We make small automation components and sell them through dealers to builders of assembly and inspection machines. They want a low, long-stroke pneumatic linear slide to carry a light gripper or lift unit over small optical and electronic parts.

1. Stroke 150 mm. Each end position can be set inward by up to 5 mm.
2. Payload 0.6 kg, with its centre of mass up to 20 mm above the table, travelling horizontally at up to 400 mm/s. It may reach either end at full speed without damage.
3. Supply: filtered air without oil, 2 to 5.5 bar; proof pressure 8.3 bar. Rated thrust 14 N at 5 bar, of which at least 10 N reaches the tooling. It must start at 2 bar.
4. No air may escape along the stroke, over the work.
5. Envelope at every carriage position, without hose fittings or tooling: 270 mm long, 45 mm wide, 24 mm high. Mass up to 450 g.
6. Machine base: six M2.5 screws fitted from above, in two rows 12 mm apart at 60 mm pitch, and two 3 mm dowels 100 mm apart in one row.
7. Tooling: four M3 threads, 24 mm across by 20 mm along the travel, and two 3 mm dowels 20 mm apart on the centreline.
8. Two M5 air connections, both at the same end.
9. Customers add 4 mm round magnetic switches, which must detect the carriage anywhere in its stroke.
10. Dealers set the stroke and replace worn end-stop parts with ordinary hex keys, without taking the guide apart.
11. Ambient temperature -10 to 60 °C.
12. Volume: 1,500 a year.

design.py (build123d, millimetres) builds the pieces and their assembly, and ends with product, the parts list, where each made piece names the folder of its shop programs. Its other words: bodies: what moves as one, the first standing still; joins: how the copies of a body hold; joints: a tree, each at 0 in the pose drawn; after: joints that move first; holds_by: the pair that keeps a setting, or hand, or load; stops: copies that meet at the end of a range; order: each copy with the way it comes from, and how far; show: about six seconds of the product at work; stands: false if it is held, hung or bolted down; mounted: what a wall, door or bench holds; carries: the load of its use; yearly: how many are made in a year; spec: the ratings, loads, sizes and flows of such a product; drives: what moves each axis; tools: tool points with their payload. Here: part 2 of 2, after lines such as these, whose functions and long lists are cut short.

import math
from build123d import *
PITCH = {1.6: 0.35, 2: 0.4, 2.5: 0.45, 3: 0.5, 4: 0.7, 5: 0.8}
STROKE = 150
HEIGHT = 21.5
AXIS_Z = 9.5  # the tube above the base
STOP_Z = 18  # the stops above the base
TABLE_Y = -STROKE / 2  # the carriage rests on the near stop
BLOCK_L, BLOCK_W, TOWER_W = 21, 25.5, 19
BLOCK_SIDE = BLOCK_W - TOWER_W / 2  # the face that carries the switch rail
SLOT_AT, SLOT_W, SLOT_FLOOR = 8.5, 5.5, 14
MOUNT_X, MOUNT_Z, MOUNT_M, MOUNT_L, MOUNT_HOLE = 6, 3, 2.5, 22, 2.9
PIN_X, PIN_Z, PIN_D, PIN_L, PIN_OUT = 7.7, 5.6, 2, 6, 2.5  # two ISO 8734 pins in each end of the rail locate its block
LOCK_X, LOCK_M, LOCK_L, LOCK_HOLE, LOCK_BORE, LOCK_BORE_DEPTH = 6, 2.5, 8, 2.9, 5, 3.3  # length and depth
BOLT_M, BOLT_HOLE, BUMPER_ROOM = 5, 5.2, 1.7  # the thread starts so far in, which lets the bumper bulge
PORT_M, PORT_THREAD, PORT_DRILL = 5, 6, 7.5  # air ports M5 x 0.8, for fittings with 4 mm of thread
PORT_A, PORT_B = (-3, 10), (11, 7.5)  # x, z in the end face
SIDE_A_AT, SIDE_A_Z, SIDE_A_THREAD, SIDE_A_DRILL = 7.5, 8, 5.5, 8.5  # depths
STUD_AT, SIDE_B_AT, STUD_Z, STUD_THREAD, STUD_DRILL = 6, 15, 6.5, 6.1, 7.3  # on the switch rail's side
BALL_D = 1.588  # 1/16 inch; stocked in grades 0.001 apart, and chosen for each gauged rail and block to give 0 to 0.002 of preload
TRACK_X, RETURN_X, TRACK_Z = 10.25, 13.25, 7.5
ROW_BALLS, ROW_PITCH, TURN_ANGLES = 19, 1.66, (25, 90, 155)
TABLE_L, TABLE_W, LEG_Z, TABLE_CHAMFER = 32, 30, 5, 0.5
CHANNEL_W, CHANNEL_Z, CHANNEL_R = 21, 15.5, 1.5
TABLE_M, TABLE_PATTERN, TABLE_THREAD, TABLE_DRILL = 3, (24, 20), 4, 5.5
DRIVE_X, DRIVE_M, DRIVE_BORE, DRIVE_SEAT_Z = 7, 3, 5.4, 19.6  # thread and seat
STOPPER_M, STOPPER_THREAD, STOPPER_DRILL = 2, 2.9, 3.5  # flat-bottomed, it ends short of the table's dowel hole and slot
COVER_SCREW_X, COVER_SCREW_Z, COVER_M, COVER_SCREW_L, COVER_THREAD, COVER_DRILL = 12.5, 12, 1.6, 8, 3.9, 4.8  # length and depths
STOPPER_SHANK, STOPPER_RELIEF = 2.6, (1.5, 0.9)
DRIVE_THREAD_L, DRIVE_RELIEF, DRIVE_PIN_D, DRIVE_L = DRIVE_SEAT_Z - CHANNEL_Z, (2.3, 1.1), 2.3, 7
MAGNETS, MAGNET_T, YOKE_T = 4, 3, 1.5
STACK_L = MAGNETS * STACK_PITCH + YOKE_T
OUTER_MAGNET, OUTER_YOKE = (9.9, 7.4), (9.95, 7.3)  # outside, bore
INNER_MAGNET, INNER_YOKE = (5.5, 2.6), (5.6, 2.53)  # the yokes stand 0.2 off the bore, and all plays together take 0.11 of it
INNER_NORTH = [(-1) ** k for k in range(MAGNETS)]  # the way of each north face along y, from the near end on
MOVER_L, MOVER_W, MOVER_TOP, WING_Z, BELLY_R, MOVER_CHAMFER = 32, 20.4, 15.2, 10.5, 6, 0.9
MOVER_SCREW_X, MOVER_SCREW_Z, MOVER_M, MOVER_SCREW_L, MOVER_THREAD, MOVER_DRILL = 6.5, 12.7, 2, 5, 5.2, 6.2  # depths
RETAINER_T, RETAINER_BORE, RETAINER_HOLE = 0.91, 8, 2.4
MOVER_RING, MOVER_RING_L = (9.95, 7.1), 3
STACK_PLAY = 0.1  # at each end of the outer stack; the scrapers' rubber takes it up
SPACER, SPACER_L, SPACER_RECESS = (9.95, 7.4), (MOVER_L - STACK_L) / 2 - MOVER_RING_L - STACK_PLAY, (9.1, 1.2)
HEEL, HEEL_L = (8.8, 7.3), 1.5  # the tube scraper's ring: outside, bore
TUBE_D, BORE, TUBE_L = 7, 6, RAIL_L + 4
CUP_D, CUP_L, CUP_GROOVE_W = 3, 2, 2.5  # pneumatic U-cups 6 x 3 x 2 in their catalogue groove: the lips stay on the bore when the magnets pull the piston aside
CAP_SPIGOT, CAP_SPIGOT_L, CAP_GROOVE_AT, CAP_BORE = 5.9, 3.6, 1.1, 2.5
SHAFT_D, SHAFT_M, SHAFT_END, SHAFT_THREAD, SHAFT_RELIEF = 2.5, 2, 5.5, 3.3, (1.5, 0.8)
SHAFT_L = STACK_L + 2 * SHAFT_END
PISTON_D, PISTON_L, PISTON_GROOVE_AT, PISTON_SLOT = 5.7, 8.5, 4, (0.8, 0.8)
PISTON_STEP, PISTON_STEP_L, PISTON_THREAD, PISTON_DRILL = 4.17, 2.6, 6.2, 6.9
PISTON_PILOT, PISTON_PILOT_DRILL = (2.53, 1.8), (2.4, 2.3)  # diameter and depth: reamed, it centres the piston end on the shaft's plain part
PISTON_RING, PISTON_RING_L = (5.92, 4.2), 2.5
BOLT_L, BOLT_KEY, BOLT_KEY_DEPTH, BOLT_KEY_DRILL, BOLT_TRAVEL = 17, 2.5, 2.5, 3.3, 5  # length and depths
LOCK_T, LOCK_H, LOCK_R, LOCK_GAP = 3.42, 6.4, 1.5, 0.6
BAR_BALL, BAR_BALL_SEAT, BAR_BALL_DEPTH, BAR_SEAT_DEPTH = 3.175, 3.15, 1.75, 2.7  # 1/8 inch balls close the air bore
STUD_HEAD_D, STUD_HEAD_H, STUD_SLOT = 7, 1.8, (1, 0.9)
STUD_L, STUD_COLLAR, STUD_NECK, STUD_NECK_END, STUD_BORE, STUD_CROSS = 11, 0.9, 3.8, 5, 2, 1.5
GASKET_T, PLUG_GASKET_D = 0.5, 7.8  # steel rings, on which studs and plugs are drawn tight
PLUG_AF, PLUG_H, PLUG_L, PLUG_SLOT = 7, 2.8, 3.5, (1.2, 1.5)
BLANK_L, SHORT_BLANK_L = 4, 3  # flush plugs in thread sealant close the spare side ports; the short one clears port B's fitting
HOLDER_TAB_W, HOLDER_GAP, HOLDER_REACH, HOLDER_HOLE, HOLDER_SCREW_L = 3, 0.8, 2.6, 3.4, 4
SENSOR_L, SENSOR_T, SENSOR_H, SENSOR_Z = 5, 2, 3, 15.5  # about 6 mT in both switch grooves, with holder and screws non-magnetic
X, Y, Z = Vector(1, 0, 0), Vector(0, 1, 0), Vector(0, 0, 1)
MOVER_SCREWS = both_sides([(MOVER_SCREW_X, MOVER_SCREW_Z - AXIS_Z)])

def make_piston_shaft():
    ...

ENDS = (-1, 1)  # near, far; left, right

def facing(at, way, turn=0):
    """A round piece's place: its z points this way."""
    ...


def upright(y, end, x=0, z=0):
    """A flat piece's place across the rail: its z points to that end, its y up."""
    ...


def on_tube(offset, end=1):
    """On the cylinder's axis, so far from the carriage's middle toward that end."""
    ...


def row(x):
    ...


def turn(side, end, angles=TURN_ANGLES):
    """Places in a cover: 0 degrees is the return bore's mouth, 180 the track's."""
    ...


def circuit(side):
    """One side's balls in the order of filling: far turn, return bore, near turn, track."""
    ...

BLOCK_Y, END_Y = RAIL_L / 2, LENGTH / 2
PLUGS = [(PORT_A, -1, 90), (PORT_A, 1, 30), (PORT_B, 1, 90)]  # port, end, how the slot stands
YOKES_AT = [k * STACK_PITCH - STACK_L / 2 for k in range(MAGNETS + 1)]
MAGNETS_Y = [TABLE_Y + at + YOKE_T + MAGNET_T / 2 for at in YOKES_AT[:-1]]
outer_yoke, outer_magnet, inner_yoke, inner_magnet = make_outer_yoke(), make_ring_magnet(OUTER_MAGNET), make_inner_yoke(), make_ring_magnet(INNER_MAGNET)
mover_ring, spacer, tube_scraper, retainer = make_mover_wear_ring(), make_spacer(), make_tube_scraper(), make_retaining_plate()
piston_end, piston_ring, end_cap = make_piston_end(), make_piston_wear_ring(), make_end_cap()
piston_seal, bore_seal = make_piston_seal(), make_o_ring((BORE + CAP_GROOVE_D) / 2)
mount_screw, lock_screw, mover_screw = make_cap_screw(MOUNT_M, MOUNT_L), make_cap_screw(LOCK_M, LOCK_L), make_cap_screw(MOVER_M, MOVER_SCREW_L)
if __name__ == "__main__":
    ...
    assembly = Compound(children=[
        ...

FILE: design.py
        *[on_tube(STACK_L / 2, e) * mover_ring for e in ENDS],  # Mover wear ring
        *[on_tube(STACK_L / 2 + MOVER_RING_L, e) * spacer for e in ENDS],  # Spacer
        *[on_tube((MOVER_L - STACK_PLAY - SPACER_RECESS[1] - HEEL_L) / 2, e) * tube_scraper for e in ENDS],  # Tube scraper
        *[upright(TABLE_Y + e * MOVER_L / 2, e, z=AXIS_Z) * retainer for e in ENDS],  # Retaining plate
        *[facing((x, TABLE_Y + e * (MOVER_L / 2 + RETAINER_T), AXIS_Z + z), e * Y) * mover_screw for e in ENDS for x, z in MOVER_SCREWS],  # Mover screw
        on_tube(0) * make_piston_shaft(),  # Piston shaft-1
        *[on_tube(at) * inner_yoke for at in YOKES_AT],  # Inner yoke
        *[facing((0, y, AXIS_Z), north * Y) * inner_magnet for y, north in zip(MAGNETS_Y, INNER_NORTH)],  # Inner magnet
        *[on_tube(STACK_L / 2, e) * piston_end for e in ENDS],  # Piston end
        *[on_tube(STACK_L / 2 + PISTON_STEP_L - PISTON_RING_L, e) * piston_ring for e in ENDS],  # Piston wear ring
        *[on_tube(STACK_L / 2 + PISTON_GROOVE_AT + (CUP_GROOVE_W - CUP_L) / 2, e) * piston_seal for e in ENDS],  # Piston seal
    ])


def copies(name, last, first=1):
    return [f"{name}-{k}" for k in range(first, last + 1)]


def made(name, material, finish, *threads):
    return {name: {"folder": name.lower().replace(" ", "_"), "material": material, "finish": finish, **({"threads": list(threads)} if threads else {})}}


def thread(male, m, start, end):
    return {"male": male, "d": m, "pitch": PITCH[m], "from": list(start), "to": list(end)}


def put(names, way, travel):
    return {"put": [names] if isinstance(names, str) else names, "from": list(way), "travel": travel}


def block_threads(end, stud_at):
    return [thread(False, BOLT_M, (0, end * BUMPER_ROOM, STOP_Z), (0, end * SLOT_AT, STOP_Z)),
            thread(False, PORT_M, (BLOCK_SIDE, end * stud_at, STUD_Z), (BLOCK_SIDE - STUD_THREAD, end * stud_at, STUD_Z))]


def stack(yoke, magnet, way):
    """Yokes and magnets in turn, from the near end on, in a non-magnetic jig: every second magnet is turned over, as INNER_NORTH and OUTER_NORTH say."""
    names = [n for pair in zip(copies(yoke, MAGNETS), copies(magnet, MAGNETS)) for n in pair] + [f"{yoke}-{MAGNETS + 1}"]
    return [put(name, way, 40) for name in names]


def cover_steps(k, end, block):
    """The cover lies with its pockets up and takes its return guides; the block comes down on its pegs and shuts them in."""
    out = end * Y
    return [{"put": [f"Cover-{k}"]}, put(copies("Return guide", 2 * k, 2 * k - 1), -out, 6), put(block, -out, 10),
            put(f"@scraper {k}", out, 5), put(copies("Cover screw", 2 * k, 2 * k - 1), out, 12)]


def ball_steps(side, first):
    """With both covers on, each ball is laid into the open track and pushed on round a turn; the last row stays there in its grease."""
    def round_turn(end, start):
        return [*turn(side, end, [a for a in range(0, 181, 30) if a > start]), row(side * TRACK_X)[0 if end < 0 else -1]]

    ways = [*(round_turn(1, a) for a in TURN_ANGLES), *[round_turn(-1, -1)] * ROW_BALLS, *(round_turn(-1, a) for a in TURN_ANGLES), *[[]] * ROW_BALLS]
    out_of_channel = [[-3 * side, 0, 0], [0, 0, -6]]
    return [{"put": [f"Ball-{k}"], "path": [list(Vector(b) - Vector(a)) for a, b in zip([at, *way], way)] + out_of_channel} for k, (at, way) in enumerate(zip(circuit(side), ways), first)]


def block_steps(k, end, block):
    """The block takes its stop, goes on to the rail's pins, and is screwed down with 0.65 N m.
    The lock screws take 0.1 N m and no more, evenly: 200 N each, which bows the plate with 340 MPa and locks the bolt."""
    out = end * Y
    return [{"group": f"stop {k}", "steps": [{"put": [f"Adjusting bolt-{k}"]}, put(f"Bumper-{k}", -out, 5)]},
            {"group": f"block {k}", "steps": [{"put": [block]}, put(f"Lock plate-{k}", Z, 10), put(f"@stop {k}", out, 30), put(copies("Lock screw", 2 * k, 2 * k - 1), out, 15)]},
            put(f"@block {k}", out, 15), put(copies("Block screw", 2 * k, 2 * k - 1), out, 28)]


def gasket(name, d):
    """A bought unit of two parts: the steel ring takes the clamping force, and limits the squeeze of its lip."""
    sold = f"bonded seal M5, {PORT_M} x {d} x {GASKET_T}, stainless steel ring with nitrile lip"
    return {name: {"bought": sold, "material": NBR, "finish": "black rubber"}, f"{name} ring": {"bought": sold, "material": STAINLESS, "finish": "blackened steel"}}


def put_gasket(name, k, way):
    return put([f"{name}-{k}", f"{name} ring-{k}"], way, 5)


CIRCUIT_BALLS = 2 * (ROW_BALLS + len(TURN_ANGLES))
BALLS = 2 * CIRCUIT_BALLS
ALUMINIUM, CASE_STEEL, STAINLESS, ACETAL, BRASS = "aluminium 6063-T6", "case-hardening steel 16MnCr5", "stainless steel 304", "acetal (POM)", "brass C360"
MILD, NBR = "free-cutting steel 11SMnPb30", "rubber NBR"

product = {
    "name": "Air slide table, 6 mm bore, 150 mm stroke",
    "yearly": 1500,
    "pieces": {
        **made("Rail", CASE_STEEL, "nickel"),
        **made("Carriage block", CASE_STEEL, "nickel",
               *[thread(False, DRIVE_M, (x, 0, DRIVE_SEAT_Z), (x, 0, CHANNEL_Z)) for x in (-DRIVE_X, DRIVE_X)],
               *[thread(False, STOPPER_M, (0, e * TABLE_L / 2, STOP_Z), (0, e * (TABLE_L / 2 - STOPPER_THREAD), STOP_Z)) for e in ENDS]),
        **made("Cover", ACETAL, "#dcded6 plastic"),
        **made("Return guide", ACETAL, "#dcded6 plastic"),
        **made("Rail wiper", NBR, "#9a8760 rubber"),
        **made("Scraper plate", STAINLESS, "#8a7650 paint"),
        **made("Stopper screw", "alloy steel 42CrMo4", "nickel", thread(True, STOPPER_M, (0, 0, -STOPPER_RELIEF[1]), (0, 0, -STOPPER_SHANK))),
        **made("Drive stud", "alloy steel 42CrMo4", "nickel", thread(True, DRIVE_M, (0, 0, -DRIVE_RELIEF[1]), (0, 0, -DRIVE_THREAD_L))),
        **made("Magnet holder", STAINLESS, "stainless steel"),
        **made("Mover body", ALUMINIUM, "dark grey anodised aluminium"),
        **made("Retaining plate", STAINLESS, "stainless steel"),
        **made("Outer yoke", MILD, "nickel"),
        **made("Inner yoke", MILD, "nickel"),
        **made("Mover wear ring", ACETAL, "white plastic"),
        **made("Piston wear ring", ACETAL, "white plastic"),
        **made("Spacer", BRASS, "nickel"),
        **made("Tube scraper", NBR, "black rubber"),
        **made("Tube", STAINLESS, "stainless steel"),
        **made("End cap", ACETAL, "white plastic"),
        **made("Piston shaft", "stainless steel 303", "stainless steel", *[thread(True, SHAFT_M, (0, 0, e * SHAFT_L / 2), (0, 0, e * (SHAFT_L / 2 - SHAFT_THREAD))) for e in ENDS]),
        **made("Piston end", BRASS, "nickel", thread(False, SHAFT_M, (0, 0, PISTON_PILOT_DRILL[1]), (0, 0, PISTON_THREAD))),
        **made("Port block", ALUMINIUM, "anodised aluminium", *block_threads(-1, STUD_AT)),
        **made("Far block", ALUMINIUM, "anodised aluminium", *block_threads(1, SIDE_B_AT)),
        **made("Adjusting bolt", MILD, "nickel", thread(True, BOLT_M, (0, 0, 0), (0, 0, BOLT_L))),
        **made("Bumper", "TPU", "#e6e0c4 plastic"),  # 95 Shore A
        **made("Lock plate", "stainless steel 420", "stainless steel", thread(False, BOLT_M, (0, 0, 0), (0, 0, LOCK_T))),
        **made("Switch rail", ALUMINIUM, "anodised aluminium"),
        **made("Rail stud", BRASS, "nickel", thread(True, PORT_M, (0, 0, -STUD_NECK_END), (0, 0, -STUD_L))),
        "Ball": {"bought": f"BALL {BALL_D}"},
        "Bore plug": {"bought": f"BALL {BAR_BALL}"},
        "Block screw": {"bought": f"ISO4762 M{MOUNT_M}x{MOUNT_L}", "finish": "nickel"},
        "Block pin": {"bought": f"hardened dowel pin {PIN_D} m6 x {PIN_L}, steel, ISO 8734", "material": "hardened steel, 60 HRC", "finish": "ground steel", "grams": 0.15},
        "Lock screw": {"bought": f"ISO4762 M{LOCK_M}x{LOCK_L}", "finish": "nickel"},
        "Mover screw": {"bought": f"ISO4762 M{MOVER_M}x{MOVER_SCREW_L}", "finish": "nickel"},
        "Cover screw": {"bought": f"low pan head screw M{COVER_M} x {COVER_SCREW_L}, cross recess, JCIS 10-70 type 3", "material": "steel", "finish": "nickel",
                        "threads": [thread(True, COVER_M, (0, 0, 0), (0, 0, -COVER_SCREW_L))]},
        "Holder screw": {"bought": f"ISO7380 M{TABLE_M}x{HOLDER_SCREW_L}", "material": STAINLESS, "finish": "stainless steel"},
        "Blanking plug": {"bought": f"ISO4026 M{PORT_M}x{BLANK_L}", "finish": "nickel"},
        "Short blanking plug": {"bought": f"ISO4026 M{PORT_M}x{SHORT_BLANK_L}", "finish": "nickel"},
        "Piston seal": {"bought": f"pneumatic piston seal {BORE} x {CUP_D} x {CUP_L}, nitrile U-cup, 10 bar", "material": NBR, "finish": "black rubber"},  # greased, so that the piston starts at 2 bar
        "Tube O-ring": {"bought": "ORING 4x1", "material": NBR},
        "Seat O-ring": {"bought": "ORING 5x1", "material": NBR},
        "Rail O-ring": {"bought": "ORING 5.5x1", "material": NBR},
        "Port plug": {"bought": "port plug M5, slotted hexagon head 7, nickel-plated brass", "material": "brass", "finish": "nickel", "threads": [thread(True, PORT_M, (0, 0, 0), (0, 0, -PLUG_L))]},
        **gasket("Plug gasket", PLUG_GASKET_D),
        **gasket("Stud gasket", STUD_HEAD_D),
        "Outer magnet": {"bought": f"ring magnet {OUTER_MAGNET[0]} x {OUTER_MAGNET[1]} x {MAGNET_T}, magnetised along, neodymium N42, north face marked", "material": "neodymium", "finish": "nickel", "grams": 0.76},
        "Inner magnet": {"bought": f"ring magnet {INNER_MAGNET[0]} x {INNER_MAGNET[1]} x {MAGNET_T}, magnetised along, neodymium N42, north face marked", "material": "neodymium", "finish": "nickel", "grams": 0.41},
        "Sensor magnet": {"bought": f"block magnet {SENSOR_L} x {SENSOR_H} x {SENSOR_T}, magnetised along its length, neodymium N42", "material": "neodymium", "finish": "nickel", "grams": 0.22},
    },
    "bodies": {
        "frame": [],
        "near stop": ["Adjusting bolt-1", "Bumper-1"],
        "far stop": ["Adjusting bolt-2", "Bumper-2"],
        "carriage": ["Carriage block-1", *copies("Cover", 2), *copies("Return guide", 4), *copies("Rail wiper", 2), *copies("Scraper plate", 2), *copies("Cover screw", 4),
                     *copies("Ball", BALLS), *copies("Stopper screw", 2), *copies("Drive stud", 2), "Magnet holder-1", "Sensor magnet-1", *copies("Holder screw", 2),
                     "Mover body-1", *copies("Outer yoke", MAGNETS + 1), *copies("Outer magnet", MAGNETS), *copies("Mover wear ring", 2), *copies("Spacer", 2),
                     *copies("Tube scraper", 2), *copies("Retaining plate", 2), *copies("Mover screw", 4),
                     "Piston shaft-1", *copies("Inner yoke", MAGNETS + 1), *copies("Inner magnet", MAGNETS), *copies("Piston end", 2), *copies("Piston wear ring", 2), *copies("Piston seal", 2)],
    },
    "joins": [
        *[[f"Bumper-{k}", f"Adjusting bolt-{k}", "press"] for k in (1, 2)],
        *[[f"Bore plug-{k}", "Switch rail-1", "press"] for k in (1, 2)],
        *[[name, "Rail-1", "press"] for name in copies("Block pin", 4)],
        *[[f"Rail wiper-{k}", f"Scraper plate-{k}", "glue"] for k in (1, 2)],
        ["Sensor magnet-1", "Magnet holder-1", "glue"],
        ["Short blanking plug-1", "Port block-1", "glue"], ["Blanking plug-1", "Far block-1", "glue"],
        *[[name, "Rail-1", "glue"] for name in copies("Block screw", 4)],
        *[[name, "Carriage block-1", "glue"] for name in [*copies("Stopper screw", 2), *copies("Drive stud", 2), *copies("Cover screw", 4), *copies("Holder screw", 2)]],
        *[[name, "Mover body-1", "glue"] for name in copies("Mover screw", 4)],
        *[[name, "Piston shaft-1", "glue"] for name in copies("Piston end", 2)],
    ],
    "joints": [
        {"name": "slide", "type": "slide", "on": "frame", "moves": "carriage", "at": [0, TABLE_Y, AXIS_Z], "axis": [0, 1, 0], "range": [0, STROKE]},
        *[{"name": name, "type": "screw", "on": "frame", "moves": name, "at": [0, e * BLOCK_Y, STOP_Z], "axis": [0, -e, 0], "pitch": PITCH[BOLT_M],
           "range": [0, 360 * BOLT_TRAVEL / PITCH[BOLT_M]], "after": {"slide": STROKE / 2}, "holds_by": [f"Lock plate-{k}", f"Adjusting bolt-{k}"]}
          for k, e, name in ((1, -1, "near stop"), (2, 1, "far stop"))],
    ],
    "stops": [{"joint": "slide", "at": 0, "between": ["Stopper screw-1", "Bumper-1"]}, {"joint": "slide", "at": STROKE, "between": ["Stopper screw-2", "Bumper-2"]}],
    # Supply: air at 2 to 5.5 bar, on 28 mm2 of piston. Port A (left side of the port block) > gallery > near cap: the carriage goes out.
    # Port B (its end face) > near stud > switch rail > far stud > gallery > far cap: it comes back. There are no cables and no boards.
    # The ratings are the piston's thrust at 5 and 5.5 bar; seals and scrapers take 2 to 3.5 N of it.
    "drives": [{"joint": "slide", "by": ["Tube-1", "Piston end-1"], "rated": 14, "peak": 15, "speed": 400}],
    "tools": [{"on": "Carriage block-1", "at": [0, TABLE_Y, HEIGHT], "payload_kg": 0.6}],
    "order": [
        {"put": ["Rail-1"]},
        put(copies("Block pin", 2), -Y, 8), put(copies("Block pin", 4, 3), Y, 8),
        # The stopper screws take 0.2 N m
        {"group": "table", "steps": [{"put": ["Carriage block-1"]}, put("Stopper screw-1", -Y, 10), put("Stopper screw-2", Y, 10)]},
        *[{"group": f"scraper {k}", "steps": [{"put": [f"Scraper plate-{k}"]}, put(f"Rail wiper-{k}", -e * Y, 5)]} for k, e in enumerate(ENDS, 1)],
        {"group": "half carriage", "steps": cover_steps(2, 1, "@table")},
        {"group": "ball carriage", "steps": [*cover_steps(1, -1, "@half carriage"), *ball_steps(-1, 1), *ball_steps(1, CIRCUIT_BALLS + 1)]},
        # A plastic arbor of the rail's section keeps the balls in whenever the carriage is off; the rail pushes it out, and the preload is checked
        put("@ball carriage", -Y, 50),
        # Each U-cup is drawn over the crown on a mounting cone, with its lips toward the crown
        *[{"group": f"piston end {k}", "steps": [{"put": [f"Piston end-{k}"]}, put(f"Piston seal-{k}", e * Y, 8), put(f"Piston wear ring-{k}", -e * Y, 5)]} for k, e in enumerate(ENDS, 1)],
        {"group": "piston", "steps": [{"put": ["Piston shaft-1"]}, put("@piston end 1", -Y, 10), *stack("Inner yoke", "Inner magnet", Y), put("@piston end 2", Y, 10)]},
        {"group": "mover", "steps": [
            {"put": ["Mover body-1"]}, put("Retaining plate-1", -Y, 5), put(copies("Mover screw", 2), -Y, 10),
            put("Tube scraper-1", Y, 40), put("Spacer-1", Y, 40), put("Mover wear ring-1", Y, 40),
            *stack("Outer yoke", "Outer magnet", Y),
            put("Mover wear ring-2", Y, 10), put("Spacer-2", Y, 10), put("Tube scraper-2", Y, 5), put("Retaining plate-2", Y, 5), put(copies("Mover screw", 4, 3), Y, 10)]},
        *[{"group": f"cap {k}", "steps": [{"put": [f"End cap-{k}"]}, put(f"Tube O-ring-{k}", -e * Y, 5), put(f"Seat O-ring-{k}", e * Y, 5)]} for k, e in enumerate(ENDS, 1)],
        # The stacks are forced into register, and must hold a pull of 19 N: a magnet that is the wrong way round halves the hold
        {"group": "cylinder", "steps": [{"put": ["Tube-1"]}, put("@piston", -Y, 50), put("@mover", -Y, 50), put("@cap 1", -Y, 8), put("@cap 2", Y, 8)]},
        put("@cylinder", -Y, TUBE_L + 10),
        put(copies("Drive stud", 2), Z, 12),
        *block_steps(1, -1, "Port block-1"), *block_steps(2, 1, "Far block-1"),
        {"group": "sensor", "steps": [{"put": ["Magnet holder-1"]}, put("Sensor magnet-1", X, 5)]},
        put("@sensor", X, 8), put(copies("Holder screw", 2), X, 8),
        {"group": "switch rail", "steps": [{"put": ["Switch rail-1"]}, put("Bore plug-1", -Y, 6), put("Bore plug-2", Y, 6), put(copies("Rail O-ring", 2), -X, 4), *[put_gasket("Stud gasket", k, X) for k in (1, 2)]]},
        # Studs and plugs are drawn down on the gaskets' steel rings with 0.6 N m: 600 N each
        put("@switch rail", X, 12), put(copies("Rail stud", 2), X, 15),
        *[step for k, (_, e, _) in enumerate(PLUGS, 1) for step in (put_gasket("Plug gasket", k, e * Y), put(f"Port plug-{k}", e * Y, 8))],
        put("Short blanking plug-1", X, 15), put("Blanking plug-1", -X, 8),
    ],
    "show": [{"move": {"slide": STROKE}, "seconds": 1.2}, {"move": {"slide": STROKE}, "seconds": 0.4}, {"move": {"slide": 0}, "seconds": 1.2}, {"move": {"slide": 0}, "seconds": 0.4},
             {"move": {"slide": STROKE}, "seconds": 1.2}, {"move": {"slide": STROKE}, "seconds": 0.4}, {"move": {"slide": 0}, "seconds": 1.2}],
    "carries": [{"on": ["Carriage block-1"], "newtons": 100}],
    "mounted": ["Rail-1"],
    "stands": False,
    "spec": {
        "grams": 390,
        "size": [None, None, HEIGHT],
        "mates": [["Port block-1", "M5"], ["Carriage block-1", "M3"]],
        "work": [{"drive": "slide", "by": "fluid", "out": "slide", "travel": STROKE, "newtons": 10, "rated": 14}],
        # Proof pressure, and the knock of the full payload meeting a bumper at full speed (0.07 J, about 200 N) with a margin
        "loads": [{"in": "Tube-1", "bar": 8.3}, {"in": "Switch rail-1", "bar": 8.3}, {"on": "Adjusting bolt-2", "newtons": 250, "way": [0, 1, 0]}],
        "flows": [
            {"of": "air", "bar": 5.5, "in": [1 - TOWER_W / 2, -BLOCK_Y - SIDE_A_AT, SIDE_A_Z], "out": [0, -TUBE_L / 2 + CAP_SPIGOT_L + 1.5, AXIS_Z], "bore": 1},
            {"of": "air", "bar": 5.5, "in": [PORT_B[0], 1 - END_Y, PORT_B[1]], "out": [0, 0, AXIS_Z], "bore": 1},
        ],
    },
}
